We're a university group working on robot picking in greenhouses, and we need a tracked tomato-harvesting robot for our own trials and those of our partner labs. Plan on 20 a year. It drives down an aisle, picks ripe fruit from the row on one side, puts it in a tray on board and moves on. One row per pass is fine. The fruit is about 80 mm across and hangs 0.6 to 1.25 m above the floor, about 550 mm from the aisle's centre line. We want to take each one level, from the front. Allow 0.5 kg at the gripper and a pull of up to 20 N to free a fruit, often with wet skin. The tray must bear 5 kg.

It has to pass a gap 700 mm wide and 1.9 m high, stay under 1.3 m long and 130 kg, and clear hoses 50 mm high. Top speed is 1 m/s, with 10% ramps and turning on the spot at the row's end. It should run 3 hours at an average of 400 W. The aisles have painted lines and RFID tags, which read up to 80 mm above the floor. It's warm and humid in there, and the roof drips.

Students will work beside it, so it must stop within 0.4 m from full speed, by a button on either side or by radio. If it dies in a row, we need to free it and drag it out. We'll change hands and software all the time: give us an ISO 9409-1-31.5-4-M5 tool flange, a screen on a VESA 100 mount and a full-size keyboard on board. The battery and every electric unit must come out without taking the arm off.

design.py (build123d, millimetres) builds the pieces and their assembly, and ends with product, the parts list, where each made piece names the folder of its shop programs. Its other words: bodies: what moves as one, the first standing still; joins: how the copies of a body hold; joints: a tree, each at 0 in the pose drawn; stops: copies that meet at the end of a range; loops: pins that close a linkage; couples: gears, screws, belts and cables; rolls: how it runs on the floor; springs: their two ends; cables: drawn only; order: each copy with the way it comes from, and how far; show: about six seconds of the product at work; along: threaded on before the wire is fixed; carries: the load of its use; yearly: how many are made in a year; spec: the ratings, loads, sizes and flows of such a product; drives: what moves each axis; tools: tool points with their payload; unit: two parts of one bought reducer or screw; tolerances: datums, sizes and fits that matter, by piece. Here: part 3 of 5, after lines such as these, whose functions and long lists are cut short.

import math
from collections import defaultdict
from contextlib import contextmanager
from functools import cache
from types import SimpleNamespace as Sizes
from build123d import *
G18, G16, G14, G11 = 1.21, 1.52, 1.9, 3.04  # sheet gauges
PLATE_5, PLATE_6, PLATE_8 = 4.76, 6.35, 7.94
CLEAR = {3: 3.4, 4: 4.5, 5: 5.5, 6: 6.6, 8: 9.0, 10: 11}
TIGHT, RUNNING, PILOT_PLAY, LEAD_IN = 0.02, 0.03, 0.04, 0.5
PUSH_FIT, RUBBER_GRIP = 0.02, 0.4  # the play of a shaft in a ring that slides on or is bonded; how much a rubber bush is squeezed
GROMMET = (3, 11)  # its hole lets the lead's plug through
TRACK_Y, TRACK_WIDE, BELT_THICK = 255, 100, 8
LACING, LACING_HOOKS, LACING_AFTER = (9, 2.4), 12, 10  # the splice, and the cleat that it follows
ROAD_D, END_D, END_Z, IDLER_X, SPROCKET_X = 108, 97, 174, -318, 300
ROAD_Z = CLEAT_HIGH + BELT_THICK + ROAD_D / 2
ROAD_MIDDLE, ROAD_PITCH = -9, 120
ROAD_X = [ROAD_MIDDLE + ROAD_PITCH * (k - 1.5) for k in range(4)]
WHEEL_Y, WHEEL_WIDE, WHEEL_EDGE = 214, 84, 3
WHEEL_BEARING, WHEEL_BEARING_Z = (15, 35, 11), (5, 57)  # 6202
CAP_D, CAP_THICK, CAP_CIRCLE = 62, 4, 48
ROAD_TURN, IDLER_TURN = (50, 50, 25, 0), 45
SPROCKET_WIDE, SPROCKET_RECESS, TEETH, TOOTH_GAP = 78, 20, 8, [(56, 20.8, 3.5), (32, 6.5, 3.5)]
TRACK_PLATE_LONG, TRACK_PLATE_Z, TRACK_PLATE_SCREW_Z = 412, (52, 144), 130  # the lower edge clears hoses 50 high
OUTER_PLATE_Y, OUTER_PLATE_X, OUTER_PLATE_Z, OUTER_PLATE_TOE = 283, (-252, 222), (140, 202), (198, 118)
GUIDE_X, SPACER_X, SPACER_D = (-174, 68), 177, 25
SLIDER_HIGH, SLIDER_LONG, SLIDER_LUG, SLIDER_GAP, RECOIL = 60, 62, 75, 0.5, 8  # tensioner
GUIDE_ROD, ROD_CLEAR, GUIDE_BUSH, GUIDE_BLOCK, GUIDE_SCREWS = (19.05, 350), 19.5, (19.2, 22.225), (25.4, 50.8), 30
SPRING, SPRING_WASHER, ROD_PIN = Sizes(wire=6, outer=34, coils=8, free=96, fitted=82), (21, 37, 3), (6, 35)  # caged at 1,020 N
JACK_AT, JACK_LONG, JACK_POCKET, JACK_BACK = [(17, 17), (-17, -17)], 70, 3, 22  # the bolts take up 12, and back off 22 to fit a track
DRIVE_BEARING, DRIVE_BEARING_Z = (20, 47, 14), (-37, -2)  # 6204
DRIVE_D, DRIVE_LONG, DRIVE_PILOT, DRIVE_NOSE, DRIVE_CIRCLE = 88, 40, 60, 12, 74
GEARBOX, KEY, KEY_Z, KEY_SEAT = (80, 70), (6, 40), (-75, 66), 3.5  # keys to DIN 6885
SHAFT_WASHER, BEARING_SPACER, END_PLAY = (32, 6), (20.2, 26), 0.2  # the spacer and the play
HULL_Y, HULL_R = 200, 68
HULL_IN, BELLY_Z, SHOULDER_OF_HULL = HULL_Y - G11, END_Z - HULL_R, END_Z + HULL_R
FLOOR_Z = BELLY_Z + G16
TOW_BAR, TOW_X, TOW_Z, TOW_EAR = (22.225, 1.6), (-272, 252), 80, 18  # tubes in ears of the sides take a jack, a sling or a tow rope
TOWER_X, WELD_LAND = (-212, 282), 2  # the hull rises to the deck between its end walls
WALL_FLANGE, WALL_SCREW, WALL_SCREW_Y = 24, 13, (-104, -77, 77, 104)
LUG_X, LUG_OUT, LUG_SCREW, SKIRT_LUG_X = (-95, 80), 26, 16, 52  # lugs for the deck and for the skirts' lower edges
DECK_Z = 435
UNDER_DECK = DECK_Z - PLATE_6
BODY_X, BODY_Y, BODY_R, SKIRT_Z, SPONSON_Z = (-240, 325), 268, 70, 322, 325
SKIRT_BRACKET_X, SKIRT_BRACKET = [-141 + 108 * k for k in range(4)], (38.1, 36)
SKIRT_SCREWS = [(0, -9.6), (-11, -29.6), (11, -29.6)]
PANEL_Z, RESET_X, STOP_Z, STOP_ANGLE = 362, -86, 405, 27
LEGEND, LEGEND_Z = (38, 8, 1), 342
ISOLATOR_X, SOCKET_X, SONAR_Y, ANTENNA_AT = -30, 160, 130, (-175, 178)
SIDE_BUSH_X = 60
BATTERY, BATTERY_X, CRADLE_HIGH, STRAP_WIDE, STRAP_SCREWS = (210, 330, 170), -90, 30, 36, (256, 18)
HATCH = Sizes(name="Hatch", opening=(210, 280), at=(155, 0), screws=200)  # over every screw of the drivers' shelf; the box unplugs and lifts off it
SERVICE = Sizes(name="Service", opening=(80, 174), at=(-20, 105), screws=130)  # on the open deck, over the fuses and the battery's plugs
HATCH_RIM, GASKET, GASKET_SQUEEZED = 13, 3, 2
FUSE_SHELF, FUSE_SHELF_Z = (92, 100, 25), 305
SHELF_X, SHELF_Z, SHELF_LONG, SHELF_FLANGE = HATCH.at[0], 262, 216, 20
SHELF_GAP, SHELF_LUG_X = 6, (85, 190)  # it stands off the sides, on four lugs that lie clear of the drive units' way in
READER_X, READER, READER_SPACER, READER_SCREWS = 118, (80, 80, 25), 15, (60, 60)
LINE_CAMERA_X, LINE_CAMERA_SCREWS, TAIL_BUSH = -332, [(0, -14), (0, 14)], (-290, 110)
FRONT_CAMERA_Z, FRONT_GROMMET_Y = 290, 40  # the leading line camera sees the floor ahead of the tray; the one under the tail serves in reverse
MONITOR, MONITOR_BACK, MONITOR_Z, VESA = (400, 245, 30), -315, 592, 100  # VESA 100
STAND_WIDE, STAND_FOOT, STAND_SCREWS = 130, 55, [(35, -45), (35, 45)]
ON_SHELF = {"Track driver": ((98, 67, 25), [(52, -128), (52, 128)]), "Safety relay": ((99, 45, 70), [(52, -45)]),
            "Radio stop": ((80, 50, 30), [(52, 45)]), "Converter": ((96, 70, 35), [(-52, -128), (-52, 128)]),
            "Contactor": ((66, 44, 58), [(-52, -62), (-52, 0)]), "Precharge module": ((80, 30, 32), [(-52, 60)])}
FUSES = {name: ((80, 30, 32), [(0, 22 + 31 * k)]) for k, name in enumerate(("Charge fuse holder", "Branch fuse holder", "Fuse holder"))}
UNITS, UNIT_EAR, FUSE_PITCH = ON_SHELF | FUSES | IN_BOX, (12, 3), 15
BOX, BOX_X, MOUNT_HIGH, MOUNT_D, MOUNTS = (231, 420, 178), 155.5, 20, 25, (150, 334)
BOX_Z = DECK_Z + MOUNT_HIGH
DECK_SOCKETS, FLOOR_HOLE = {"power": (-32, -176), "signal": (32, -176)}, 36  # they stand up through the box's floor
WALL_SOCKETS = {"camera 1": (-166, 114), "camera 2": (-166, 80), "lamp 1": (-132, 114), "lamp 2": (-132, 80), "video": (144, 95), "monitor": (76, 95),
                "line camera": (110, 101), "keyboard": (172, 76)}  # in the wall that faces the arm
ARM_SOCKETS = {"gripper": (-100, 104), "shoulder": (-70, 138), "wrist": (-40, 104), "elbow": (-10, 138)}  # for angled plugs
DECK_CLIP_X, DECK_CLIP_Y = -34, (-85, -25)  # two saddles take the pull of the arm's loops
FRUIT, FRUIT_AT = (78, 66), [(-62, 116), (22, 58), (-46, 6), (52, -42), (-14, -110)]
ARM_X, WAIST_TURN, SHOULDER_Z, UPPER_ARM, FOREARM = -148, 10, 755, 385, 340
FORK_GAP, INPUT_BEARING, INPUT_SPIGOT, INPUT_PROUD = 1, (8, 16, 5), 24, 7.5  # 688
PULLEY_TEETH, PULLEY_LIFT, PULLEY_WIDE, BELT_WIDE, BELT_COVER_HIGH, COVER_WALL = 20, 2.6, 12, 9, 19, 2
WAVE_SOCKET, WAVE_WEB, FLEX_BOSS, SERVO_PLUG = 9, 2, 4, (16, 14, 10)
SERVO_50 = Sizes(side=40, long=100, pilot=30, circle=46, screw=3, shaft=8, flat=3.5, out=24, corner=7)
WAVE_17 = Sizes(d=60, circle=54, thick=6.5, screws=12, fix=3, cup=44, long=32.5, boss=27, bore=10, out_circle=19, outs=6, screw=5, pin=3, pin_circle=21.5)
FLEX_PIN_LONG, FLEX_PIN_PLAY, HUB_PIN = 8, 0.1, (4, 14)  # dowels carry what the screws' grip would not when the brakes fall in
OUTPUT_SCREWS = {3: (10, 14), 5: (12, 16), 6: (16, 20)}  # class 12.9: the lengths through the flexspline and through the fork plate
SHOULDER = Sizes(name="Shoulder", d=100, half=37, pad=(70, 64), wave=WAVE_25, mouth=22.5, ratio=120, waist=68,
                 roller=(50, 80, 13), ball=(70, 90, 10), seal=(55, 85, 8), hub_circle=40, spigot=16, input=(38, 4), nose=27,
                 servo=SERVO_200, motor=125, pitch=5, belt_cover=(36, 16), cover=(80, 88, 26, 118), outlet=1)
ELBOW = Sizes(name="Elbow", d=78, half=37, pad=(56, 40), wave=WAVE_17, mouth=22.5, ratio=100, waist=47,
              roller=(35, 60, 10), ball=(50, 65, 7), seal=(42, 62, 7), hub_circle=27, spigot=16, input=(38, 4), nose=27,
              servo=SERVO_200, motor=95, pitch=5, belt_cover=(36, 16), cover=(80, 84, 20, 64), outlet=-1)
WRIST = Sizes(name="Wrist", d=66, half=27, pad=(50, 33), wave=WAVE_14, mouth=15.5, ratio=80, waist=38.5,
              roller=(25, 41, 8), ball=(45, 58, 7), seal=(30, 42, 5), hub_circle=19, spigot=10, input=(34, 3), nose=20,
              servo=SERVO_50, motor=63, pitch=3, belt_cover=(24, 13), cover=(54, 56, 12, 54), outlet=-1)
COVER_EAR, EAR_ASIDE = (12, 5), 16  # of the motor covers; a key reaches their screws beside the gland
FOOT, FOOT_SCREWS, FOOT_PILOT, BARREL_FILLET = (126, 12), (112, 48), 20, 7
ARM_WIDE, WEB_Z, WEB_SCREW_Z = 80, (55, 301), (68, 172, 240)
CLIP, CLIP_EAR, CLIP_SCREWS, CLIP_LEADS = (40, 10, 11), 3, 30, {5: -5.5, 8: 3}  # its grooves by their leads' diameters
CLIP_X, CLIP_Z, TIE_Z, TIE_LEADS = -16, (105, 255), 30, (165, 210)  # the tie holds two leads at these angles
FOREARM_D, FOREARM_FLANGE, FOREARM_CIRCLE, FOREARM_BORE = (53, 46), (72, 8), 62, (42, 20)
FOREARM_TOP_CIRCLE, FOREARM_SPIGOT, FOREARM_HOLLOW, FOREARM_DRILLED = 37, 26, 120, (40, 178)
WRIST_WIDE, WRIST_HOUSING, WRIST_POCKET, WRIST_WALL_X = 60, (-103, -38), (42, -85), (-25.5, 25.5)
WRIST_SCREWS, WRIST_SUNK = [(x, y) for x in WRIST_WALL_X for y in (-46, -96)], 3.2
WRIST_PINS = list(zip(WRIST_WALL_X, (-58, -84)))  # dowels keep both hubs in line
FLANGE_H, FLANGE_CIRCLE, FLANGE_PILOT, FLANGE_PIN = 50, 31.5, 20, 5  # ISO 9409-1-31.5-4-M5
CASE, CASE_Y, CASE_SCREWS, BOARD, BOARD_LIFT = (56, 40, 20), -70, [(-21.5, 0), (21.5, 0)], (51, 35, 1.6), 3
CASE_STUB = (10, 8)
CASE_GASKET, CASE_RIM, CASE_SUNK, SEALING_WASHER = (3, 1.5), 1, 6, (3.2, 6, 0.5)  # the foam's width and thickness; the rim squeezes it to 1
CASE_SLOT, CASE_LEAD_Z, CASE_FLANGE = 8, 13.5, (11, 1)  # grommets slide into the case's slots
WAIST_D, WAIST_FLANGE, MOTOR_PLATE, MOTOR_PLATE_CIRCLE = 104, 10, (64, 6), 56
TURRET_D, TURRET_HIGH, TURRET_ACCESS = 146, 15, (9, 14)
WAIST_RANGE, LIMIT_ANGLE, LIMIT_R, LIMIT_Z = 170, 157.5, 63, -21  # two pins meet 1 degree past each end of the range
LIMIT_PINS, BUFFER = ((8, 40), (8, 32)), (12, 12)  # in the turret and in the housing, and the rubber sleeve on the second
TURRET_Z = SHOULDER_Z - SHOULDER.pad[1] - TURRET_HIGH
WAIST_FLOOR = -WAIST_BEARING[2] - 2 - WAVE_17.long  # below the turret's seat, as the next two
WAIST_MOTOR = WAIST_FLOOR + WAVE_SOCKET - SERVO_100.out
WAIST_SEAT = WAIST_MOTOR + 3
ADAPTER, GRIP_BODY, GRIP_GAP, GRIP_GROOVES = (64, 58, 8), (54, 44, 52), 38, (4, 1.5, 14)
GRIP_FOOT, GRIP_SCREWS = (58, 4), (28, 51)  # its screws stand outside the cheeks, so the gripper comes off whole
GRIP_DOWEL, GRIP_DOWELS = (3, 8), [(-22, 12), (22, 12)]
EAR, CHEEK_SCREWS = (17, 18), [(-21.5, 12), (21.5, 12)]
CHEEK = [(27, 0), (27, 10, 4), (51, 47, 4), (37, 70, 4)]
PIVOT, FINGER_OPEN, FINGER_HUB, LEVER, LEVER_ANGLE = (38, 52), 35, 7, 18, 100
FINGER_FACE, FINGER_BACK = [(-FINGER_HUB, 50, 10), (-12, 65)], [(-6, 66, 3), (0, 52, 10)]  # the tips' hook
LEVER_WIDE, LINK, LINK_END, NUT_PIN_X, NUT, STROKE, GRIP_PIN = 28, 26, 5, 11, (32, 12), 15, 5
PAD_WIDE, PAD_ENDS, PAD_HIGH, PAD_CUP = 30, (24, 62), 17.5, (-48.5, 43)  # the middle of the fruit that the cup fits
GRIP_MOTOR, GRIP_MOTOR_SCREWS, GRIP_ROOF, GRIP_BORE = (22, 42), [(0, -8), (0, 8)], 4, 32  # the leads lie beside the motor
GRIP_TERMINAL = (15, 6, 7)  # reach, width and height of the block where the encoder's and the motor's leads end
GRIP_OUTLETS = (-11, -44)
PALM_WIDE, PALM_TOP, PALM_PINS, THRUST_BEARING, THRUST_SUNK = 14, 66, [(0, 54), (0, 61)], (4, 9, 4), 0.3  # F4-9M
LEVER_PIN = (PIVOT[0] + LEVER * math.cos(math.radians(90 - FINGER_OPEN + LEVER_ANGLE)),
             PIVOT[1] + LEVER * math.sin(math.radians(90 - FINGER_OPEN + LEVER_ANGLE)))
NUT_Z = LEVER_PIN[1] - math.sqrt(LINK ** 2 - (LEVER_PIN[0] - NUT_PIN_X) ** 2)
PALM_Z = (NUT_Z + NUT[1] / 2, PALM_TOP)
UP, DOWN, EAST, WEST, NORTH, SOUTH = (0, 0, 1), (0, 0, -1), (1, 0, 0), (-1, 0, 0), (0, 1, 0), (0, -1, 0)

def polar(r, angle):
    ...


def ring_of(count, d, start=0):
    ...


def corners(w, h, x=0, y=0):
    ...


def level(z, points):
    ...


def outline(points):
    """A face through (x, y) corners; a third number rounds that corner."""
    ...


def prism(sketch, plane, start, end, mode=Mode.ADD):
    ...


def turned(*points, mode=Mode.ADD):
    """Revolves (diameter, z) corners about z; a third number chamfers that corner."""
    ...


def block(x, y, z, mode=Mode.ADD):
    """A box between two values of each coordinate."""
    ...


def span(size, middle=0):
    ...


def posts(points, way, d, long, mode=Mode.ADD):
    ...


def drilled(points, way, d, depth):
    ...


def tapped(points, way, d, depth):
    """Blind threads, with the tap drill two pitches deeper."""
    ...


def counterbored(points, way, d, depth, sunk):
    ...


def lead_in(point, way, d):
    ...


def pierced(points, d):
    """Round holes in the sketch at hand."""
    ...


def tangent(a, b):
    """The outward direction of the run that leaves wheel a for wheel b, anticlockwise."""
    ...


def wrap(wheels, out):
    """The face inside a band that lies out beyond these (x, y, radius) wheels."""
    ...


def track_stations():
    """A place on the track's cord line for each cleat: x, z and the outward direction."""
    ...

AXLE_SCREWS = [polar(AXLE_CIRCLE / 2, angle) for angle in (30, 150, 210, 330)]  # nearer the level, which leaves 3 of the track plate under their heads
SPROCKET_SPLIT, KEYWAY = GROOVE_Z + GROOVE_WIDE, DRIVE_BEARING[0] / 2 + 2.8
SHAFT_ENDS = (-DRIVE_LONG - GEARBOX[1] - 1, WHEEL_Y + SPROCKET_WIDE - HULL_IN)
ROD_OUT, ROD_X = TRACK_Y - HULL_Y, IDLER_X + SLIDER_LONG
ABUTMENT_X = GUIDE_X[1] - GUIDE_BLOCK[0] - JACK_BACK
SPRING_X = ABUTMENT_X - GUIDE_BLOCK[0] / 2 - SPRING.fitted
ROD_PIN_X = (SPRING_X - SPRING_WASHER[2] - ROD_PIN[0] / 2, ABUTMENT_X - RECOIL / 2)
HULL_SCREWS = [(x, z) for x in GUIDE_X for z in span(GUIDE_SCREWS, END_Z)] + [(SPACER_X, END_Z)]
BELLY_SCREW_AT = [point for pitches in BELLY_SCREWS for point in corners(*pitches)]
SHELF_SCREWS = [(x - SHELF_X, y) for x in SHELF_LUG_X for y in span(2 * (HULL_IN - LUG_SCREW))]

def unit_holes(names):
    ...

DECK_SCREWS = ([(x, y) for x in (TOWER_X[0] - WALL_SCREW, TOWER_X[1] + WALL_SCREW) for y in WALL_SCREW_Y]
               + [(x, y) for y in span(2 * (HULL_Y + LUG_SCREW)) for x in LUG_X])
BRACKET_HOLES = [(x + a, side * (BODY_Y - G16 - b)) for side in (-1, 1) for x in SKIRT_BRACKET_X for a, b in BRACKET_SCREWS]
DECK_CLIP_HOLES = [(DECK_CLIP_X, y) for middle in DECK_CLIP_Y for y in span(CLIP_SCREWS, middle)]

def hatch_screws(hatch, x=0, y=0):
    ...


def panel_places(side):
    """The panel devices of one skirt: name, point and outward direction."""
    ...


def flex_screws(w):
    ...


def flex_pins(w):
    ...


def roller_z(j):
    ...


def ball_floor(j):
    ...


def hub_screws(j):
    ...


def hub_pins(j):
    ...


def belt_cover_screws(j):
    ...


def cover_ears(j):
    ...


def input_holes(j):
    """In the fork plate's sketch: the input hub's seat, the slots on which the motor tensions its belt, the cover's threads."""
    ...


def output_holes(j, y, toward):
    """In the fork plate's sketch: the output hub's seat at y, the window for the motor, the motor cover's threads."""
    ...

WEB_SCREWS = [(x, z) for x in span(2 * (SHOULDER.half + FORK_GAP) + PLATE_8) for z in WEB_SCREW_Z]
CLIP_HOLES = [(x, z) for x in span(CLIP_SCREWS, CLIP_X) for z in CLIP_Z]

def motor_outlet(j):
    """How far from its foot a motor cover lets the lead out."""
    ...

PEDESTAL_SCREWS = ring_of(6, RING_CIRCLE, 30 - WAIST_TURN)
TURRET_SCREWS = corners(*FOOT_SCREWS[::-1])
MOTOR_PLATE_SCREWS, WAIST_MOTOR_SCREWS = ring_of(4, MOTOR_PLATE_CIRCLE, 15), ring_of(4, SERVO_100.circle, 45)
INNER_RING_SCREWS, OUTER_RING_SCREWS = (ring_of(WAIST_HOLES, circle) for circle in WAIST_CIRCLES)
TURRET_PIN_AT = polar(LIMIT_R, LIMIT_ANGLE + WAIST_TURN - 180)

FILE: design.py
def make_wrist_housing():
    (low, high), (wide, floor), half = WRIST_HOUSING, WRIST_POCKET, WRIST.half + FORK_GAP
    x = WRIST_WIDE / 2
    with BuildPart() as part:
        prism(outline([(-x, low), (x, low), (x, high), (wide / 2, high), (wide / 2, floor, 5), (-wide / 2, floor, 5), (-wide / 2, high), (-x, high)]),
              Plane.XY, -half, half)
        drilled([(0, low, 0)], NORTH, FOREARM_SPIGOT, 3)
        lead_in((0, low, 0), NORTH, FOREARM_SPIGOT)
        counterbored([(a, floor + 1, b) for a, b in ring_of(4, FOREARM_TOP_CIRCLE, 45)], SOUTH, 4, floor - low + 1, 11)
        tapped(level(half, WRIST_SCREWS), DOWN, 3, 9.5)
        tapped(level(-half, WRIST_SCREWS), UP, 3, 9.5)
        for side in (-1, 1):
            drilled([(side * a, y, side * half) for a, y in WRIST_PINS], (0, 0, -side), HUB_PIN[0] - TIGHT, HUB_PIN[1] / 2)
        drilled([(-x, CASE_Y, z) for z, _ in CASE_SCREWS], EAST, 3, x - wide / 2)
    return part.part


def make_wrist_plate(belt):
    """Both plates are set in line on a mandrel through their seats, screwed tight, and reamed for the dowels together with the housing."""
    x, low = WRIST_WIDE / 2, WRIST_HOUSING[0]
    with BuildPart() as part:
        with BuildSketch():
            add(outline([(-x, low, 2), (x, low, 2), (x, 0), (-x, 0)]))
            Circle(x)
            if belt:
                input_holes(WRIST)
            else:
                output_holes(WRIST, 0, -1)
            pierced(WRIST_PINS, HUB_PIN[0] + RUNNING)
        extrude(amount=PLATE_8)
        counterbored(level(PLATE_8, WRIST_SCREWS), DOWN, 3, PLATE_8, WRIST_SUNK)
    return part.part


def make_gripper_board():
    with BuildPart() as part:
        with BuildSketch():
            Rectangle(*BOARD[:2])
            pierced(CASE_SCREWS, 3.2)
        extrude(amount=BOARD[2])
    return part.part


CASE_OUTLETS, SOCKET_ROW = [(-13.5, 1), (-2, 1), (6, -1)], 12  # along the case, and upward or downward


def make_driver_case():
    """Its slots are open to the rim, so that it lifts off the plugged leads; a grommet fills each, and a gasket lies under the rim."""
    long, wide, high = CASE
    with BuildPart() as part:
        with BuildSketch(Plane.XY.offset(CASE_RIM)):
            RectangleRounded(long, wide, 2)
        extrude(amount=high - CASE_RIM)
        chamfer(part.faces().sort_by(Axis.Z)[-1].edges(), 1.2)
        posts([(-long / 2, 0, high / 2)], WEST, *CASE_STUB)
        block(span(long - 2 * COVER_WALL), span(wide - 2 * COVER_WALL), (0, high - COVER_WALL), Mode.SUBTRACT)
        posts(level(BOARD_LIFT + BOARD[2], CASE_SCREWS), UP, 6.5, 9)
        posts(level(12, CASE_SCREWS), UP, 10, high - 13.5)
        counterbored(level(high, CASE_SCREWS), DOWN, 3, high, CASE_SUNK + SEALING_WASHER[2])
        for x, way in CASE_OUTLETS:
            wall = way * (wide / 2 - COVER_WALL)
            drilled([(x, wall, CASE_LEAD_Z)], (0, way, 0), CASE_SLOT, COVER_WALL)
            block(span(CASE_SLOT, x), (wall, way * wide), (0, CASE_LEAD_Z), Mode.SUBTRACT)
    return part.part


def make_case_gasket():
    wide, thick = CASE_GASKET
    with BuildPart() as part:
        with BuildSketch():
            RectangleRounded(*CASE[:2], 2)
            RectangleRounded(CASE[0] - 2 * wide, CASE[1] - 2 * wide, 1, mode=Mode.SUBTRACT)
        extrude(amount=thick)
    return part.part


def make_case_grommet(lead):
    """The case's outer face is y = 0. It is slit to go round its lead, and squeezed in its slot; its inner flange starts above the board."""
    (wide, thick), body, top = CASE_FLANGE, CASE_SLOT + RUBBER_GRIP, CASE[2] - COVER_WALL - 0.1
    with BuildPart() as part:
        block(span(body), (-COVER_WALL, 0), (CASE_RIM, CASE_LEAD_Z))
        posts([(0, 0, CASE_LEAD_Z)], SOUTH, body, COVER_WALL)
        block(span(wide), (0, thick), (CASE_RIM, top + 1))
        block(span(wide), (-COVER_WALL - thick, -COVER_WALL), (BOARD_LIFT + BOARD[2] + 0.5, top))
        drilled([(0, thick, CASE_LEAD_Z)], SOUTH, lead, COVER_WALL + 2 * thick)
    return part.part


# ---------------------------------------------------------------- gripper
def make_gripper_adapter():
    long, wide, thick = ADAPTER
    with BuildPart() as part:
        with BuildSketch():
            RectangleRounded(long, wide, 14)
        extrude(amount=thick)
        turned((0, -3), (FLANGE_PILOT - PILOT_PLAY, -3, LEAD_IN), (FLANGE_PILOT - PILOT_PLAY, 0), (0, 0))
        counterbored(level(thick, ring_of(4, FLANGE_CIRCLE)), DOWN, 5, thick, 5.2)
        drilled(level(0, ring_of(1, FLANGE_CIRCLE, 45)), UP, FLANGE_PIN + RUNNING, thick)
        drilled(level(0, corners(*GRIP_SCREWS)), UP, 3, thick)
        drilled(level(thick, GRIP_DOWELS), DOWN, GRIP_DOWEL[0] - TIGHT, GRIP_DOWEL[1] - 3)
    return part.part


def make_gripper_body():
    (long, wide, high), (foot, thick), (groove, deep, apart) = GRIP_BODY, GRIP_FOOT, GRIP_GROOVES
    with BuildSketch() as grooves:
        with GridLocations(apart, 0, 2, 1):
            SlotOverall(2 * (high - thick - 1), groove, rotation=90)
    with BuildPart() as part:
        with BuildSketch():
            RectangleRounded(long, wide, 3)
        extrude(amount=-high)
        with BuildSketch(Plane.XY.offset(-high)):
            RectangleRounded(long, foot, 8)
        extrude(amount=thick)
        for side in (-1, 1):
            block((side * EAR[0], side * long / 2), span(GRIP_GAP), (0, EAR[1]))
        for side in (-1, 1):
            prism(grooves.sketch, Plane.XZ, *span(deep, side * (wide - deep) / 2), Mode.SUBTRACT)
            tapped([(x, side * GRIP_GAP / 2, z) for x, z in CHEEK_SCREWS], (0, -side, 0), 4, 10.5)
            tapped([(x, side * wide / 2, -18) for x in span(40)], (0, -side, 0), 3, 6)
        drilled([(0, 0, -high)], UP, GRIP_BORE, high - GRIP_ROOF)
        drilled([(0, 0, 0)], DOWN, 10.5, GRIP_ROOF)
        drilled(level(0, GRIP_MOTOR_SCREWS), DOWN, CLEAR[3], GRIP_ROOF)
        drilled(level(-high, corners(*GRIP_SCREWS)), UP, CLEAR[3], thick)
        drilled(level(-high, GRIP_DOWELS), UP, GRIP_DOWEL[0] + FLEX_PIN_PLAY, 4)
        drilled([(-long / 2, 0, z) for z in GRIP_OUTLETS], EAST, GROMMET[1], long / 2)
    return part.part


def make_gripper_motor():
    (d, long), (reach, wide, high) = GRIP_MOTOR, GRIP_TERMINAL
    with BuildPart() as part:
        turned((0, -long), (d - 4, -long), (d - 4, 4 - long), (d, 4 - long), (d, 0), (4.2, 0), (4.2, -10), (0, -10))
        block((-reach, 0), span(wide), (-long, high - long))
        drilled(level(0, GRIP_MOTOR_SCREWS), DOWN, 3, 6)
    return part.part


NUT_STOP, THRUST_Z = NUT_Z - NUT[1] / 2 - STROKE, PALM_Z[0] + THRUST_SUNK


def make_lead_screw():
    """The gearmotor's output: a collar that stops the nut, the thread, and a journal whose shoulder puts the grip's pull on the thrust bearing."""
    top, journal = THRUST_Z, THRUST_BEARING[0] - PUSH_FIT
    with BuildPart() as part:
        turned((0, -GRIP_ROOF - 9.8), (4, -GRIP_ROOF - 9.8), (4, 0.2 - GRIP_ROOF), (9, 0.2 - GRIP_ROOF), (9, NUT_STOP), (6, NUT_STOP), (6, top),
               (journal, top), (journal, top + 6.5, 0.4), (0, top + 6.5))
    return part.part


def make_thrust_washer(housing):
    """One race of the thrust ball bearing, with half of the balls' room."""
    bore, d, high = THRUST_BEARING
    with BuildPart() as part:
        a, b, z0, z1 = (bore + 0.2, d, high / 2 + 0.1, high) if housing else (bore, d - 0.2, 0, high / 2 - 0.1)
        turned((a, z0), (b, z0), (b, z1), (a, z1))
    return part.part


def make_gripper_nut():
    long, high = NUT
    with BuildPart() as part:
        with BuildSketch():
            RectangleRounded(long, high, 2)
            pierced([(x, 0) for x in span(2 * NUT_PIN_X)], GRIP_PIN - TIGHT)
        extrude(amount=LEVER_WIDE / 2, both=True)
        block(span(9), span(high), span(GRIP_GAP - 0.3))
        drilled([(0, high / 2, 0)], SOUTH, 6, high)
    return part.part


def make_finger():
    """Its pivot is the z axis; the blade points along +y and grips toward -x."""
    lever, r, (knee, tip) = polar(LEVER, 90 + LEVER_ANGLE), FINGER_HUB, FINGER_FACE
    with BuildSketch() as blade:
        add(outline([knee, (-r, 0), polar(r, tangent((0, 0, r), (*FINGER_BACK[1][:2], 0))), *FINGER_BACK[::-1], (*tip, 1)]))
        Circle(r)
    with BuildPart() as part:
        with BuildSketch() as arm:
            add(blade.sketch)
            add(wrap([(0, 0, LINK_END), (*lever, LINK_END)], 0))
            fillet([v for v in arm.vertices() if -r - 0.1 < v.X < -2 and abs(v.Y) < r], 3.5)
            add(blade.sketch, mode=Mode.SUBTRACT)
        extrude(amount=LEVER_WIDE / 2, both=True)
        prism(blade.sketch, Plane.XY, *span(GRIP_GAP - 0.3))
        drilled([(0, 0, -GRIP_GAP / 2)], UP, GRIP_PIN + RUNNING, GRIP_GAP)
        drilled([(*lever, -GRIP_GAP / 2)], UP, GRIP_PIN - TIGHT, GRIP_GAP)
    return part.part


def pad_bed():
    """What lies behind the finger's gripping face."""
    knee, (x, y) = FINGER_FACE
    return outline([(-FINGER_HUB, 0), (20, 0), (20, y + 20), (x, y + 20), (x, y), knee])


def make_finger_pad():
    """It is drawn in the finger's place. Its cup has the fruit's radius, and its lip reaches 17 degrees past the fruit's widest part."""
    with BuildPart() as part:
        with BuildSketch(Plane.YZ.offset(-FINGER_HUB)):
            with Locations((sum(PAD_ENDS) / 2, 0)):
                RectangleRounded(PAD_ENDS[1] - PAD_ENDS[0], PAD_WIDE, 4)
        extrude(amount=FINGER_HUB - PAD_HIGH, taper=2)
        prism(pad_bed(), Plane.XY, *span(GRIP_GAP), Mode.SUBTRACT)
        with Locations(PAD_CUP):
            Sphere(FRUIT[0] / 2, rotation=(0, 0, 180), mode=Mode.SUBTRACT)
    return part.part


def make_finger_link():
    with BuildPart() as part:
        with BuildSketch():
            with Locations((LINK / 2, 0)):
                SlotCenterToCenter(LINK, 2 * LINK_END)
            pierced([(0, 0), (LINK, 0)], GRIP_PIN + RUNNING)
        extrude(amount=PLATE_5 / 2, both=True)
    return part.part


CHEEK_PINS = [(-PIVOT[0], PIVOT[1]), PIVOT] + PALM_PINS


def make_gripper_cheek(front):
    """The pins are tight in the back cheek. The front one is reamed together with it, and slips on and off by hand."""
    with BuildPart() as part:
        with BuildSketch():
            add(outline(CHEEK + [(-p[0], *p[1:]) for p in CHEEK[::-1]]))
            pierced(CHEEK_SCREWS, CLEAR[4])
            pierced(CHEEK_PINS, GRIP_PIN + RUNNING if front else GRIP_PIN - TIGHT)
        extrude(amount=G11)
    return part.part


def make_gripper_palm():
    low, high = PALM_Z
    x = PALM_WIDE / 2
    with BuildPart() as part:
        prism(outline([(-x, low), (x, low), (x, high, 3), (-x, high, 3)]), Plane.XY, *span(GRIP_GAP - 0.1))
        drilled(level(-GRIP_GAP / 2, PALM_PINS), UP, GRIP_PIN + RUNNING, GRIP_GAP)
        drilled([(0, low, 0)], NORTH, THRUST_BEARING[1] + 0.1, THRUST_SUNK + THRUST_BEARING[2])
        drilled([(0, low, 0)], NORTH, THRUST_BEARING[0] + RUNNING, 7.6)
    return part.part


# ---------------------------------------------------------------- where the pieces sit, in the order of assembly
AT, BODIES, JOINS, STEPS, SCREWS, DOWELS = defaultdict(list), defaultdict(list, chassis=[]), [], [[]], {}, {}
SCREW_KINDS = {"ISO4762": "Cap screw", "ISO7380": "Button screw", "ISO10642": "Countersunk screw", "ISO4026": "Set screw"}
SIDES = {"near": -1, "far": 1}
FLIP, TURN_OVER = Rot(180, 0, 0), Rot(0, 180, 0)


def frame(origin, z=UP, x=None):
    return Plane(origin, x_dir=x, z_dir=z).location


def flank(side, x, y, z):
    """On one side of the chassis, with z outward and x along the tracks."""
    return frame((x, side * y, z), (0, side, 0), EAST)


def upright(y):
    """For a flat piece that is drawn in x and z, and is thick toward -y."""
    return frame((0, y, 0), SOUTH, EAST)


def point_of(place, point=(0, 0, 0)):
    return [round(v, 3) for v in (place * Pos(*point)).position]


def way_of(place, way=UP):
    return [round(v, 6) for v in (place * Pos(*way)).position - place.position]


def entering(place, points, way):
    """Places for screws, nuts or pins that enter these points of a piece in the given way."""
    return [place * frame(point, -Vector(way)) for point in points]


def copy_of(name, place, body="chassis"):
    AT[name].append(place)
    BODIES[body].append(f"{name}-{len(AT[name])}")
    return BODIES[body][-1]


def fit(name, places, body="chassis", come=None, travel=60, join=None):
    """Puts copies in place, each along its own z unless come says otherwise; join: (how, to which copies)."""
    copies = []
    for place in places if isinstance(places, list) else [places]:
        copies.append(copy_of(name, place, body))
        step = {"put": [copies[-1]], "from": list(come or way_of(place)), "travel": travel}
        if len(copies) > 1 and STEPS[-1][-1]["from"] == step["from"]:
            STEPS[-1][-1]["put"] += step["put"]
        else:
            STEPS[-1].append(step)
        JOINS.extend([copies[-1], other, join[0]] for other in (join[1:] if join else ()))
    return copies if isinstance(places, list) else copies[0]


def fit_unit(parts, come, travel=60):
    """Puts the (name, place, body) parts of one bought unit in together."""
    copies = [copy_of(*part) for part in parts]
    STEPS[-1].append({"put": copies, "from": list(come), "travel": travel})
    return copies


def fit_bearing(name, place, inner, outer, come, seat):
    rings = fit_unit([(f"{name} inner ring", place, inner), (f"{name} outer ring", place, outer)], come)
    JOINS.append([rings[1], seat, "press"])
    return rings


def screw(size, places, body="chassis", brought=None, lock="thread lock"):
    """brought: the way by which screws reach their holes, if that isn't straight."""
    standard, thread = size.split()
    name = f"{SCREW_KINDS[standard]} {thread} with {lock}"
    SCREWS[name] = size
    copies = fit(name, places, body, travel=int(thread.split("x")[1]) + (12 if brought else 2))
    if brought:
        step = STEPS[-1][-1]
        step["path"] = [list(Vector(step.pop("from")) * step.pop("travel")), list(brought)]
    return copies


def dowel(size, places, body, *tight_in):
    """Each place is the end of a pin that goes in first."""
    name = "Dowel {}x{}".format(*size)
    DOWELS[name] = size
    return fit(name, places, body, join=("press", *tight_in))


def wind(name, place, body="chassis"):
    STEPS[-1].append({"put": [copy_of(name, place, body)], "in_place": "wound"})
    return BODIES[body][-1]


@contextmanager
def bench(name, come=UP, travel=100, path=None):
    """What is fitted inside is built aside, and then put in as a whole."""
    STEPS.append([])
    yield
    steps = STEPS.pop()
    way = {"path": path} if path else {"from": list(come), "travel": travel}
    STEPS[-1] += [{"group": name, "steps": steps}, {"put": [f"@{name}"], **way}]


def press_in(name, places, sheet, body="chassis"):
    return fit(name, places, body, travel=10, join=("press", sheet))


def unit_nuts(names, floor, thick, sheet):
    press_in("Clinch nut M4", entering(floor, level(-thick, unit_holes(names)), UP), sheet)


def fit_units(names, floor):
    """Each is screwed down from above, and comes out alone."""
    for name in names:
        fit(name, [floor * Pos(*at) for at in UNITS[name][1]], travel=200)
    screw("ISO7380 M4x8", entering(floor, level(UNIT_EAR[1], unit_holes(names)), DOWN))


FUSES_AT = Pos(SERVICE.at[0], HULL_IN, FUSE_SHELF_Z) * Rot(0, 0, 180)
FRONT_CAMERA_AT = frame((TOWER_X[1], 0, FRONT_CAMERA_Z), WEST, UP)

SKIRT_LUGS = {side: frame((SKIRT_LUG_X, side * (BODY_Y - G16), SPONSON_Z + G16 / 2), (0, side, 0), UP) for side in (-1, 1)}


def fit_hull():
    """MIG-welded and powder coated. The nuts of the belly and of what lies inside are pressed in first and masked; the other nuts and the bushes go in afterwards."""
    belly = Pos(0, 0, BELLY_Z)
    shell = fit("Hull shell", belly)
    press_in("Clinch nut M5", entering(Pos(BATTERY_X, 0, FLOOR_Z), level(0, BELLY_SCREW_AT), DOWN), shell)
    sides = [fit("Hull side", upright(y), come=way, join=("weld", shell)) for y, way in ((-HULL_IN, SOUTH), (HULL_Y, NORTH))]
    walls = [Pos(x, 0, SHOULDER_OF_HULL) * Rot(0, 0, turn) for x, turn in zip(TOWER_X, (180, 0))]
    nuts = [(fit(name, place, travel=200, join=("weld", shell, *sides)), place, [(WALL_SCREW, y, UNDER_DECK - SHOULDER_OF_HULL - G14) for y in WALL_SCREW_Y])
            for name, place in zip(("End wall", "Front wall"), walls)]
    bars = fit("Tow bar", [flank(1, x, -HULL_Y, TOW_Z) for x in TOW_X], travel=2 * HULL_Y + 10, join=("weld", *sides))
    for (label, side), plate in zip(SIDES.items(), sides):
        sponson = fit("Sponson", Pos(0, 0, SPONSON_Z) * Rot(90 - 90 * side, 0, 0), come=(0, side, 0), travel=220, join=("weld", plate))
        lugs = [(frame((x, side * HULL_Y, UNDER_DECK), UP, (0, side, 0)), plate) for x in LUG_X] + [(SKIRT_LUGS[side], sponson)]
        for place, base in lugs:
            nuts.append((fit("Deck lug", place, come=(0, side, 0), join=("weld", base)), place, [(LUG_SCREW, 0, -G14)]))
        for k, x in enumerate(SHELF_LUG_X, 1):
            place = frame((x, side * HULL_IN, SHELF_Z - G14), UP, (0, -side, 0))
            with bench(f"{label} shelf lug {k}", (0, -side, 0)):
                press_in("Clinch nut M5", entering(place, [(LUG_SCREW, 0, -G14)], UP), fit("Deck lug", place, join=("weld", plate)))
    with bench("fuse shelf", travel=140):
        unit_nuts(FUSES, FUSES_AT, G14, fit("Fuse shelf", FUSES_AT, join=("weld", sides[1])))
    for sheet, place, points in nuts:
        press_in("Clinch nut M5", entering(place, points, UP), sheet)
    for wall, place, _ in nuts[:2]:
        press_in("Cable bush", entering(place, [(0, 0, PANEL_Z - SHOULDER_OF_HULL)], WEST), wall)
    for side, plate in zip(SIDES.values(), sides):
        press_in("Cable bush", flank(side, SIDE_BUSH_X, HULL_Y, PANEL_Z), plate)
        for x, bar in zip(TOW_X, bars):
            press_in("Tube plug", flank(side, x, HULL_Y, TOW_Z), bar)
    press_in("Grommet", Pos(READER_X, 0, FLOOR_Z), shell)
    press_in("Grommet", FRONT_CAMERA_AT * Pos(0, FRONT_GROMMET_Y) * FLIP, nuts[1][0])
    fit("Line camera", FRONT_CAMERA_AT, come=EAST)
    screw("ISO7380 M4x8", entering(FRONT_CAMERA_AT, level(G14, LINE_CAMERA_SCREWS), DOWN))
    fit("Reader spacer", Pos(READER_X, 0, BELLY_Z - READER_SPACER), come=DOWN)
    fit("Landmark reader", Pos(READER_X, 0, BELLY_Z - READER_SPACER), come=DOWN)
    screw("ISO7380 M5x25", entering(Pos(READER_X, 0, FLOOR_Z), level(0, corners(*READER_SCREWS)), DOWN))


def fit_axle(place, body):
    fit("Stub axle", place * Pos(0, 0, PLATE_8), body)
    screw("ISO10642 M5x16", entering(place, level(0, AXLE_SCREWS), UP), body)


def fit_guide_block(label, side, x):
    with bench(label, EAST, ROD_X + GUIDE_ROD[1] + GUIDE_BLOCK[0] - x):
        block = fit("Guide block", flank(side, x, HULL_Y, END_Z))
        fit("Guide bush", flank(side, x - GUIDE_BLOCK[0] / 2, TRACK_Y + SLIDER_GAP, END_Z) * Rot(0, 90, 0), join=("press", block))


def fit_tensioner(label, side, slide, carrier):
    """It is built on the bench, where a press squeezes the spring until the second pin goes in."""
    def on_rod(x):
        return slide * Pos(x - IDLER_X, 0, ROD_OUT)

    along, jack_x = Rot(0, 90, 0), ABUTMENT_X + GUIDE_BLOCK[0] / 2 - JACK_POCKET + JACK_LONG
    with bench(f"{label} tensioner", (0, side, 0)):
        fit("Idler slider", slide, carrier)
        rod = fit("Guide rod", on_rod(ROD_X), carrier, EAST)
        screw("ISO10642 M10x30", entering(on_rod(ROD_X - PLATE_8), [(0, 0, 0)], EAST), carrier)
        fit_axle(slide, carrier)
        fit_guide_block(f"{label} rear guide", side, GUIDE_X[0])
        dowel(ROD_PIN, on_rod(ROD_PIN_X[0]) * Pos(0, 0, -ROD_PIN[1] / 2), carrier, rod)
        fit("Spring washer", on_rod(SPRING_X - SPRING_WASHER[2]) * along, carrier, travel=200)
        spring = fit("Tension spring", on_rod(SPRING_X) * along, travel=200)
        abutment = fit("Abutment", on_rod(ABUTMENT_X), come=EAST, travel=100)
        pin = dowel(ROD_PIN, on_rod(ROD_PIN_X[1]) * Pos(0, 0, -ROD_PIN[1] / 2), carrier, rod)
        fit_guide_block(f"{label} front guide", side, GUIDE_X[1])
        for k, (y, z) in enumerate(JACK_AT, 1):  # a spanner sets them, with the outer plate off
            with bench(f"{label} jack {k}", EAST):
                fit("Jack bolt", on_rod(jack_x) * Pos(0, y, z) * along)
                fit("Lock nut", on_rod(GUIDE_X[1] + GUIDE_BLOCK[0] / 2) * Pos(0, y, z) * along, come=WEST)
    return Sizes(spring=spring, ends=[point_of(on_rod(x)) for x in (SPRING_X, SPRING_X + SPRING.fitted)], stop=[pin, abutment])


def fit_wheel(name, place, body, carrier):
    out, (inner, outer) = way_of(place), WHEEL_BEARING_Z
    with bench(body, out):
        wheel = fit(name, place, body)
        fit_bearing("Wheel bearing", place * Pos(0, 0, inner), carrier, body, way_of(place, DOWN), wheel)
        fit_bearing("Wheel bearing", place * Pos(0, 0, outer), carrier, body, out, wheel)
    end = place * Pos(0, 0, outer + WHEEL_BEARING[2] + END_PLAY)
    fit("Axle washer", end, carrier)
    screw("ISO7380 M6x12", end * Pos(0, 0, 1.6), carrier)
    fit("Hub cap", place * Pos(0, 0, WHEEL_WIDE - CAP_THICK), body)
    screw("ISO7380 M4x16", entering(place, level(WHEEL_WIDE, ring_of(4, CAP_CIRCLE)), DOWN), body)
    return wheel


def fit_running_gear(label, side):
    """One track with its drive unit, wheels and tensioner. Returns the copies that the mechanism names."""
    out, body, carrier = (0, side, 0), f"{label} sprocket", f"{label} idler slider"
    drive, inside = flank(side, SPROCKET_X, HULL_IN, END_Z), flank(side, 0, HULL_IN, 0)
    shaft = drive * Rot(0, 0, -side * (track_stations()[0][2] + 180 / TEETH))
    keys = [shaft * frame((DRIVE_BEARING[0] / 2 - KEY_SEAT, 0, z), EAST, UP) for z in KEY_Z]

    def from_inside(points):
        return entering(inside, [(x, -side * z, 0) for x, z in points], UP)

    with bench(f"{label} track plate", out):
        fit("Inner track plate", frame((ROAD_MIDDLE, side * HULL_Y, 0), out, (-side, 0, 0)))
        for x in ROAD_X:
            fit_axle(flank(side, x, HULL_Y, ROAD_Z), "chassis")
    screw("ISO4762 M8x12", from_inside([(x, TRACK_PLATE_SCREW_Z) for x in ROAD_X]), brought=(0, -side * FUSE_SHELF[1], 0))
    slide = flank(side, IDLER_X, HULL_Y + SLIDER_GAP, END_Z)
    tensioner = fit_tensioner(label, side, slide, carrier)
    fit("Plate spacer", flank(side, SPACER_X, HULL_Y, END_Z))
    screw("ISO4762 M8x16", from_inside(HULL_SCREWS), brought=(0, -side * FUSE_SHELF[1], 0))

    with bench(f"{label} drive unit", path=[[0, -side * 105, 0], [-72, 0, 0], [0, 0, 330]]):
        housing = fit("Drive housing", drive)
        inner, outer = (drive * Pos(0, 0, z) for z in DRIVE_BEARING_Z)
        rings = fit_bearing("Drive bearing", inner, body, "chassis", way_of(drive, DOWN), housing)[:1]
        fit("Bearing spacer", inner * Pos(0, 0, DRIVE_BEARING[2]), body)
        rings += fit_bearing("Drive bearing", outer, body, "chassis", out, housing)[:1]
        fit("Drive shaft", shaft, body, travel=130, join=("press", *rings))
        fit("Key", keys[0], body)
        motor = fit_unit([("Track motor", drive, "chassis"), ("Track motor output", shaft, body)], way_of(drive, DOWN), 90)
        screw("ISO4762 M6x80", entering(drive, level(-DRIVE_LONG - GEARBOX[1], ring_of(4, DRIVE_CIRCLE, 45)), UP))
        end = shaft * Pos(0, 0, SHAFT_ENDS[0]) * FLIP
        fit("Shaft washer", end, body)
        screw("ISO10642 M8x20", end * Pos(0, 0, SHAFT_WASHER[1]), body)
    screw("ISO4762 M6x16", entering(drive, level(G11, ring_of(4, DRIVE_CIRCLE)), DOWN))
    fit("Key", keys[1], body)
    seat = shaft * Pos(0, 0, WHEEL_Y - HULL_IN)
    sprocket = fit("Sprocket", seat, body, travel=100)
    fit("Sprocket flange", seat * Pos(0, 0, SPROCKET_SPLIT), body)
    fit("Shaft washer", shaft * Pos(0, 0, SHAFT_ENDS[1]), body)
    screw("ISO10642 M8x20", shaft * Pos(0, 0, SHAFT_ENDS[1] + SHAFT_WASHER[1]), body)

    wheels = {f"{label} road wheel {k}": ("Road wheel", flank(side, x, WHEEL_Y, ROAD_Z) * Rot(0, 0, turn), "chassis")
              for k, (x, turn) in enumerate(zip(ROAD_X, ROAD_TURN), 1)}
    wheels[f"{label} idler"] = ("Idler", flank(side, IDLER_X, WHEEL_Y + SLIDER_GAP, END_Z) * Rot(0, 0, IDLER_TURN), carrier)
    wheels = {body: (fit_wheel(name, place, body, on), place, on) for body, (name, place, on) in wheels.items()}
    # The track is endless. It really goes on with the sprocket's flange and the idler off, and the jack bolts backed off, which frees 38 of its
    # length; the idler then slides in under the lugs, for which it needs 30
    track = wind("Track", upright(side * TRACK_Y))
    cleats = [upright(side * TRACK_Y) * Pos(x, z) * Rot(0, 0, angle) * frame((BELT_THICK / 2, 0, 0), EAST, UP) for x, z, angle in track_stations()]
    fit("Track cleat", cleats, travel=8)  # they are moulded in one with the track
    before, behind = cleats[LACING_AFTER:LACING_AFTER + 2]
    fit("Track lacing", Pos((behind.position - before.position) / 2) * before, travel=8)
    fit("Outer track plate", upright(side * OUTER_PLATE_Y + PLATE_5 * (side > 0)), come=out)
    screw("ISO7380 M8x14", [flank(side, x, OUTER_PLATE_Y + PLATE_5, END_Z) for x in (*GUIDE_X, SPACER_X)])
    return Sizes(label=label, drive=drive, slide=slide, motor=motor, sprocket=sprocket, tensioner=tensioner, wheels=wheels, track=track)


SHELF, BATTERY_AT = Pos(SHELF_X, 0, SHELF_Z), Pos(BATTERY_X, 0, BELLY_Z - GASKET_SQUEEZED + G14)


def fit_electrics():
    """The battery goes in from below on its plate, with the hull on stands; its plugs and the fuses lie under the service cover."""
    foot = BATTERY_AT * Pos(0, 0, -G14)
    fit_units(FUSES, FUSES_AT)
    fit("Belly gasket", Pos(BATTERY_X, 0, BELLY_Z - GASKET), come=DOWN, join=("glue", "Hull shell-1"))
    with bench("battery", DOWN, 220):
        plate = fit("Belly plate", foot)
        fit("Battery cradle", foot, join=("weld", plate))
        fit("Battery", BATTERY_AT)
        with bench("battery strap", travel=200):
            strap = fit("Battery strap", foot)
            fit("Strap pad", BATTERY_AT * Pos(0, 0, BATTERY[2]), come=DOWN, travel=190, join=("glue", strap))
            press_in("Clinch nut M5", entering(foot, level(G16, corners(*STRAP_SCREWS)), DOWN), strap)
        screw("ISO7380 M5x8", entering(foot, level(-G11, corners(*STRAP_SCREWS)), UP))
    screw("ISO7380 M5x10", entering(foot, level(-G11, BELLY_SCREW_AT), UP))
    with bench("shelf", travel=200):
        shelf = fit("Shelf", SHELF)
        unit_nuts(ON_SHELF, SHELF, G14, shelf)
        fit_units(ON_SHELF, SHELF)
    screw("ISO7380 M5x10", entering(SHELF, level(0, SHELF_SCREWS), DOWN))


DECK = Pos(0, 0, DECK_Z)
BASE = Pos(ARM_X, 0, 0) * Rot(0, 0, WAIST_TURN)
SEAT = BASE * Pos(0, 0, TURRET_Z)
SKIRT_BRACKETS = {side: [frame((x, side * (BODY_Y - G16), UNDER_DECK), UP, (-side, 0, 0)) for x in SKIRT_BRACKET_X] for side in (-1, 1)}
MONITOR_AT = frame((MONITOR_BACK, 0, MONITOR_Z), WEST, SOUTH)
WALL_X = BOX_X - BOX[0] / 2
DECK_SOCKET_AT = {name: DECK * Pos(BOX_X + x, y) for name, (x, y) in DECK_SOCKETS.items()}
SOCKET_AT = {name: frame((WALL_X, y, BOX_Z + z), WEST, DOWN) for name, (y, z) in (WALL_SOCKETS | ARM_SOCKETS).items()}


def fit_panel_device(name, place, thick):
    fit(name, place)
    fit("Panel nut", place * Pos(0, 0, -thick) * FLIP, travel=36)


def fit_body():
    with bench("deck"):
        deck = fit("Deck", DECK)
        press_in("Cable bush", entering(DECK, level(0, [TAIL_BUSH]), DOWN), deck)
        for name, place in DECK_SOCKET_AT.items():
            fit(f"{name.title()} socket", place)
            fit("Socket nut", place * Pos(0, 0, -PLATE_6) * FLIP, travel=20)
        fit_panel_device("Antenna", DECK * Pos(*ANTENNA_AT), PLATE_6)
        fit("Skirt bracket", SKIRT_BRACKETS[-1] + SKIRT_BRACKETS[1], come=DOWN)
        screw("ISO7380 M5x10", entering(DECK, level(-PLATE_6 - PLATE_5, BRACKET_HOLES), UP))
        with bench("pedestal"):  # MIG-welded in a jig
            ring = fit("Pedestal ring", BASE * DECK)
            tube = fit("Pedestal tube", BASE * DECK * Pos(0, 0, PLATE_8), join=("weld", ring))
            fit("Pedestal ring", SEAT * Pos(0, 0, WAIST_SEAT - PLATE_8), join=("weld", tube))
        screw("ISO4762 M8x16", entering(BASE * DECK, level(-PLATE_6, PEDESTAL_SCREWS), UP))
        fit("Line camera", Pos(LINE_CAMERA_X, 0, UNDER_DECK), come=DOWN)
        screw("ISO7380 M4x12", entering(DECK * Pos(LINE_CAMERA_X, 0), level(0, LINE_CAMERA_SCREWS), DOWN))
    screw("ISO7380 M5x12", entering(DECK, level(0, DECK_SCREWS), DOWN))
    fit("Cable clip", [DECK * Pos(DECK_CLIP_X, y) * Rot(0, 0, 90) for y in DECK_CLIP_Y])
    screw("ISO7380 M4x8", entering(DECK, level(CLIP_EAR, DECK_CLIP_HOLES), DOWN))
    for hatch in (HATCH, SERVICE):
        seat = DECK * Pos(*hatch.at)
        fit(f"{hatch.name} gasket", seat, join=("glue", deck))
        fit(f"{hatch.name} cover", seat * Pos(0, 0, GASKET_SQUEEZED))
        screw("ISO7380 M5x10", entering(seat, level(GASKET_SQUEEZED + G14, hatch_screws(hatch)), DOWN))
    for label, side in SIDES.items():
        with bench(f"{label} skirt", (0, side, 0), 300):
            skirt = fit(f"{label.title()} skirt", Location())
            for name, point, way in panel_places(side):
                fit_panel_device(name, frame(point, way), G16 + 1.45 * bool(way[0] and way[1]))
            if side < 0:
                fit("Legend plate", flank(side, RESET_X, BODY_Y, LEGEND_Z), join=("glue", skirt))
        screw("ISO7380 M5x8", [p for at in SKIRT_BRACKETS[side] for p in entering(at, [(x, -G16, z) for x, z in SKIRT_SCREWS], NORTH)]
              + [SKIRT_LUGS[side] * Pos(LUG_SCREW, 0, G16)])
    stand = Pos(MONITOR_BACK, 0, DECK_Z)
    with bench("monitor"):
        fit("Monitor", MONITOR_AT)
        fit("Monitor stand", stand, come=EAST)
        screw("ISO7380 M4x12", entering(MONITOR_AT, level(-G11, corners(VESA, VESA)), UP))
    screw("ISO7380 M6x10", entering(stand, level(G11, STAND_SCREWS), DOWN))


def fit_flexspline(label, w, mouth, body, hub):
    boss = FLEX_BOSS - w.long
    if w.pin:
        dowel((w.pin, FLEX_PIN_LONG), entering(mouth, level(boss - FLEX_PIN_LONG, flex_pins(w)), DOWN), body, hub)
    cup = fit(f"{label} flexspline", mouth, body)
    screw(f"ISO4762 M{w.screw}x{OUTPUT_SCREWS[w.screw][0]}", entering(mouth, level(boss, flex_screws(w)), DOWN), body)
    return cup


def fit_wave_generator(label, mouth, body):
    wave = fit(f"{label} wave generator", mouth, body, way_of(mouth, DOWN))
    screw("ISO7380 M4x8", entering(mouth, [(0, 0, -WAVE_SOCKET - WAVE_WEB)], UP), body)
    return wave


def fit_waist():
    """Both splines are meshed first, in sight through the housing's throat; the wave generator goes in last, from below, on its motor."""
    w, mouth, motor_at = WAVE_17, SEAT * frame((0, 0, WAIST_FLOOR), DOWN, EAST), SEAT * Pos(0, 0, WAIST_MOTOR)
    limit, tip = SEAT * Rot(0, 0, LIMIT_ANGLE) * frame((0, 0, LIMIT_Z), EAST, UP), LIMIT_R + BUFFER[1] / 2
    with bench("waist", travel=140):
        housing = fit("Waist housing", SEAT)
        pin = dowel(LIMIT_PINS[1], limit * Pos(0, 0, tip - LIMIT_PINS[1][1]), "chassis", housing)
        fit("Waist buffer", limit * Pos(0, 0, tip - BUFFER[1] - 1), join=("press", pin))
        fit("Waist circular spline", mouth, come=UP)
        screw("ISO4762 M3x12", entering(mouth, level(-w.thick, ring_of(w.screws, w.circle)), UP))
        with bench("turret"):
            turret = fit("Turret", SEAT, "turret")
            dowel(LIMIT_PINS[0], SEAT * Pos(*TURRET_PIN_AT, TURRET_HIGH - LIMIT_PINS[0][1]), "turret", turret)
            fit_unit([("Waist bearing inner ring", SEAT, "turret"), ("Waist bearing outer ring", SEAT, "chassis")], DOWN)
            screw("ISO4762 M4x20", entering(SEAT, level(TURRET_HIGH - 5, INNER_RING_SCREWS), DOWN), "turret")
            cup = fit_flexspline("Waist", w, mouth * Rot(0, 0, -360 / w.outs), "turret", turret)
        screw("ISO4762 M4x20", entering(SEAT, level(-4.4, OUTER_RING_SCREWS), DOWN))
        with bench("waist drive", DOWN):
            fit("Waist motor plate", motor_at)
            motor = fit_unit([("Waist motor", motor_at, "chassis"), ("Waist motor shaft", motor_at, "waist rotor")], DOWN)
            screw("ISO4762 M3x10", entering(motor_at, level(MOTOR_PLATE[1] - 3.3, WAIST_MOTOR_SCREWS), DOWN))
            wave = fit_wave_generator("Waist", mouth, "waist rotor")
        screw("ISO4762 M3x12", entering(motor_at, level(0, MOTOR_PLATE_SCREWS), UP))
    screw("ISO4762 M8x20", entering(SEAT, level(WAIST_SEAT + WAIST_FLANGE, PEDESTAL_SCREWS), DOWN))
    return Sizes(motor=motor, wave=wave, cup=cup)


# Each pitch joint's place, the body of its barrel and the body of its fork
SHOULDER.at, SHOULDER.barrel, SHOULDER.fork = BASE * frame((0, 0, SHOULDER_Z), WEST, NORTH), "turret", "upper arm"
ELBOW.at, ELBOW.barrel, ELBOW.fork = BASE * frame((0, 0, SHOULDER_Z + UPPER_ARM), EAST, NORTH), "forearm", "upper arm"
WRIST.at, WRIST.barrel, WRIST.fork = BASE * frame((0, 0, SHOULDER_Z + UPPER_ARM + FOREARM), EAST, NORTH), "hand", "forearm"


def fit_barrel(j, come):
    """The barrel with its reducer, bearings, seal and both hubs is built and run in on the bench."""
    name, at, w, spindle = j.name, j.at, j.wave, f"{j.name.lower()} input"
    out, back, mouth, flat = way_of(at), way_of(at, DOWN), at * Pos(0, 0, j.mouth), Rot(0, 0, -90)
    with bench(f"{name.lower()} barrel", come):
        barrel = fit(f"{name} barrel", at, j.barrel)
        with bench(f"{name.lower()} output", back):
            j.hub, seat = fit(f"{name} output hub", at, j.fork), at * Pos(0, 0, roller_z(j))
            roller = fit_unit([(f"{name} crossed roller bearing {ring} ring", seat, body) for ring, body in (("inner", j.fork), ("outer", j.barrel))], out)
            JOINS.extend([[roller[0], j.hub, "press"], [roller[1], barrel, "glue"]])
        fit(f"{name} seal", at * Pos(0, 0, -j.half), j.barrel, back, join=("press", barrel))
        cup = fit_flexspline(name, w, mouth, j.fork, j.hub)
        spline = fit(f"{name} circular spline", mouth, j.barrel)
        j.output = cup if j is SHOULDER else spline
        screw(f"ISO4762 M{w.fix}x{20 if j is SHOULDER else 12}", entering(mouth, level(0, ring_of(w.screws, w.circle)), DOWN), j.barrel)
        ball = at * Pos(0, 0, j.half - j.ball[2])
        if j is WRIST:
            fit("Wave washer", at * Pos(0, 0, ball_floor(j)), j.barrel)
        else:
            fit_bearing(f"{name} ball bearing", ball, j.fork, j.barrel, out, barrel)
        with bench(spindle, out):
            hub = fit(f"{name} input hub", at, j.fork)
            if j is WRIST:
                floating = fit_unit([(f"{name} ball bearing {ring} ring", ball, body) for ring, body in (("inner", j.fork), ("outer", j.barrel))], back)
                JOINS.append([floating[0], hub, "press"])
            seats = ((j.nose, back), (j.half + FORK_GAP + INPUT_PROUD - INPUT_BEARING[2], out))
            rings = [fit_bearing("Input bearing", at * Pos(0, 0, z), spindle, j.fork, way, hub)[0] for z, way in seats]
            fit("Wrist input shaft" if j is WRIST else "Input shaft", at * flat, spindle, back, join=("glue", *rings))
            j.generator = fit_wave_generator(name, mouth * flat, spindle)


def screw_output(j, plate):
    face, w = -j.half - FORK_GAP - PLATE_8, j.wave
    screw(f"ISO4762 M{w.screw}x{OUTPUT_SCREWS[w.screw][1]}", entering(j.at, level(face, hub_screws(j)), UP), j.fork)
    if w.pin:
        dowel(HUB_PIN, entering(j.at, level(face + HUB_PIN[1], hub_pins(j)), UP), j.fork, j.hub, plate)


def screw_input(j):
    face = j.half + FORK_GAP + PLATE_8
    screw(f"ISO7380 M{j.input[1]}x16", entering(j.at, level(face, ring_of(4, j.input[0], 45)), DOWN), j.fork)


def fit_belt_drive(j):
    name, s, rotor, spindle = j.name, j.servo, f"{j.name.lower()} rotor", f"{j.name.lower()} input"
    face, motor = j.at * Pos(0, 0, j.half + FORK_GAP + PLATE_8), j.at * Pos(0, -j.motor, j.half + FORK_GAP)
    j.servo_parts = fit_unit([(f"{name} motor", motor, j.fork), (f"{name} motor shaft", motor * Rot(0, 0, 90), rotor)], way_of(j.at, DOWN), 120)
    screw(f"ISO7380 M{s.screw}x16", entering(motor, level(PLATE_8, ring_of(4, s.circle, 45)), DOWN), j.fork)
    middle, grub, j.pulleys = PULLEY_LIFT + PULLEY_WIDE / 2, 4 if j is WRIST else 6, []
    for kind, place, body, flat in (("pulley", face * Rot(0, 0, -90), spindle, SERVO_50.flat), ("motor pulley", face * Pos(0, -j.motor) * Rot(0, 0, 90), rotor, s.flat)):
        j.pulleys.append(fit(f"{name} {kind}", place, body))
        screw(f"ISO4026 M{j.input[1]}x{grub}", entering(place, [(flat + grub, 0, middle)], WEST), body, way_of(j.at, (0, 0, 40)))
    j.belt = wind(f"{name} belt", face * Pos(0, 0, middle), j.fork)  # it is endless, and really slides on with both pulleys
    fit(f"{name} belt cover", face, j.fork)
    screw("ISO10642 M3x25", entering(face, level(BELT_COVER_HIGH, belt_cover_screws(j)), DOWN), j.fork)
    j.cover_at = j.at * Pos(0, -j.motor, -j.half - FORK_GAP - PLATE_8) * TURN_OVER
    outlet = j.cover_at * frame((0, j.outlet * j.cover[1] / 2, motor_outlet(j)), (0, j.outlet, 0), EAST)
    with bench(f"{name.lower()} motor cover", way_of(j.cover_at), j.cover[3]):
        fit(f"{name} motor cover", j.cover_at, j.fork)
        fit("Wrist gland" if j is WRIST else "Motor gland", outlet, j.fork, travel=10)
        fit("Gland nut", outlet * Pos(0, 0, -COVER_WALL) * FLIP, j.fork, travel=8)
    screw("ISO4762 M3x12", entering(j.cover_at, level(COVER_EAR[1], cover_ears(j)), DOWN), j.fork)


CASE_AT = WRIST.at * frame((-WRIST_WIDE / 2, CASE_Y, 0), WEST, UP)


def fit_arm():
    fit_barrel(SHOULDER, UP)
    screw("ISO4762 M6x25", entering(SEAT, level(TURRET_HIGH + FOOT[1], TURRET_SCREWS), DOWN), "turret")
    plate = fit("Left arm plate", SHOULDER.at * Pos(0, 0, SHOULDER.half + FORK_GAP), "upper arm")
    screw_input(SHOULDER)
    fit_barrel(ELBOW, way_of(ELBOW.at))
    screw_output(ELBOW, plate)
    plate = fit("Right arm plate", ELBOW.at * Pos(0, 0, ELBOW.half + FORK_GAP), "upper arm")
    screw_output(SHOULDER, plate)
    screw_input(ELBOW)
    for label, side in SIDES.items():
        web = BASE * frame((0, side * ARM_WIDE / 2, SHOULDER_Z), (0, side, 0), (-side, 0, 0))
        with bench(f"{label} web", way_of(web)):
            sheet = fit("Upper arm web", web, "upper arm")
            press_in("Clinch nut M4", entering(web, level(0, CLIP_HOLES), UP), sheet, "upper arm")
        screw("ISO7380 M3x8", entering(web, level(G14, WEB_SCREWS), DOWN), "upper arm")
        fit("Cable clip", [web * Pos(CLIP_X, z, G14) for z in CLIP_Z], "upper arm")
        screw("ISO7380 M4x8", entering(web, level(G14 + CLIP_EAR, CLIP_HOLES), DOWN), "upper arm")
    fit_belt_drive(SHOULDER)
    fit_belt_drive(ELBOW)
    foot = BASE * Pos(0, 0, SHOULDER_Z + UPPER_ARM + ELBOW.pad[1])
    forearm = fit("Forearm", foot, "forearm")
    screw("ISO4762 M4x16", entering(foot, level(FOREARM_FLANGE[1], ring_of(4, FOREARM_CIRCLE, 45)), DOWN), "forearm")
    JOINS.append([wind("Cable tie", foot * Pos(0, 0, TIE_Z), "forearm"), forearm, "tie"])
    left, right = WRIST.at * TURN_OVER * Pos(0, 0, WRIST.half + FORK_GAP), WRIST.at * Pos(0, 0, WRIST.half + FORK_GAP)
    with bench("wrist housing"):
        housing = fit("Wrist housing", WRIST.at, "forearm", UP)
        for face in (left, right):
            dowel(HUB_PIN, entering(face, level(-HUB_PIN[1] / 2, WRIST_PINS), DOWN), "forearm", housing)
    screw("ISO4762 M4x16", entering(WRIST.at, [(a, WRIST_POCKET[1] - 10, b) for a, b in ring_of(4, FOREARM_TOP_CIRCLE, 45)], SOUTH), "forearm")
    plate = fit("Wrist output plate", left, "forearm")
    screw("ISO4762 M3x12", entering(left, level(PLATE_8 - WRIST_SUNK, WRIST_SCREWS), DOWN), "forearm")
    fit_barrel(WRIST, way_of(WRIST.at))
    screw_output(WRIST, plate)
    fit("Wrist belt plate", right, "forearm")
    screw("ISO4762 M3x12", entering(right, level(PLATE_8 - WRIST_SUNK, WRIST_SCREWS), DOWN), "forearm")
    screw_input(WRIST)
    fit_belt_drive(WRIST)
    fit("Case gasket", CASE_AT, "forearm", join=("glue", housing))
    fit("Board spacer", [CASE_AT * Pos(*p) for p in CASE_SCREWS], "forearm")
    fit("Gripper board", CASE_AT * Pos(0, 0, BOARD_LIFT), "forearm")
    with bench("driver case", way_of(CASE_AT)):
        fit("Driver case", CASE_AT, "forearm")
        for x, way in CASE_OUTLETS:
            fit("Case grommet" if way > 0 else "Supply grommet", CASE_AT * Pos(x, way * CASE[1] / 2) * Rot(0, 0, 90 - 90 * way), "forearm", way_of(CASE_AT, DOWN), 22)
    fit("Sealing washer", [CASE_AT * Pos(*p, CASE[2] - CASE_SUNK - SEALING_WASHER[2]) for p in CASE_SCREWS], "forearm")
    screw("ISO4762 M3x20", entering(CASE_AT, level(CASE[2] - CASE_SUNK, CASE_SCREWS), DOWN), "forearm")


TOOL = BASE * Pos(0, 0, SHOULDER_Z + UPPER_ARM + FOREARM + FLANGE_H)
GRIP = TOOL * Pos(0, 0, ADAPTER[2] + GRIP_BODY[2])
GRIP_PLAN = GRIP * upright(0)
HANDS = {"right": GRIP_PLAN, "left": GRIP_PLAN * TURN_OVER}
LINK_Z = LEVER_WIDE / 2 + 0.1 + PLATE_5 / 2
LINK_ANGLE = math.degrees(math.atan2(LEVER_PIN[1] - NUT_Z, LEVER_PIN[0] - NUT_PIN_X))
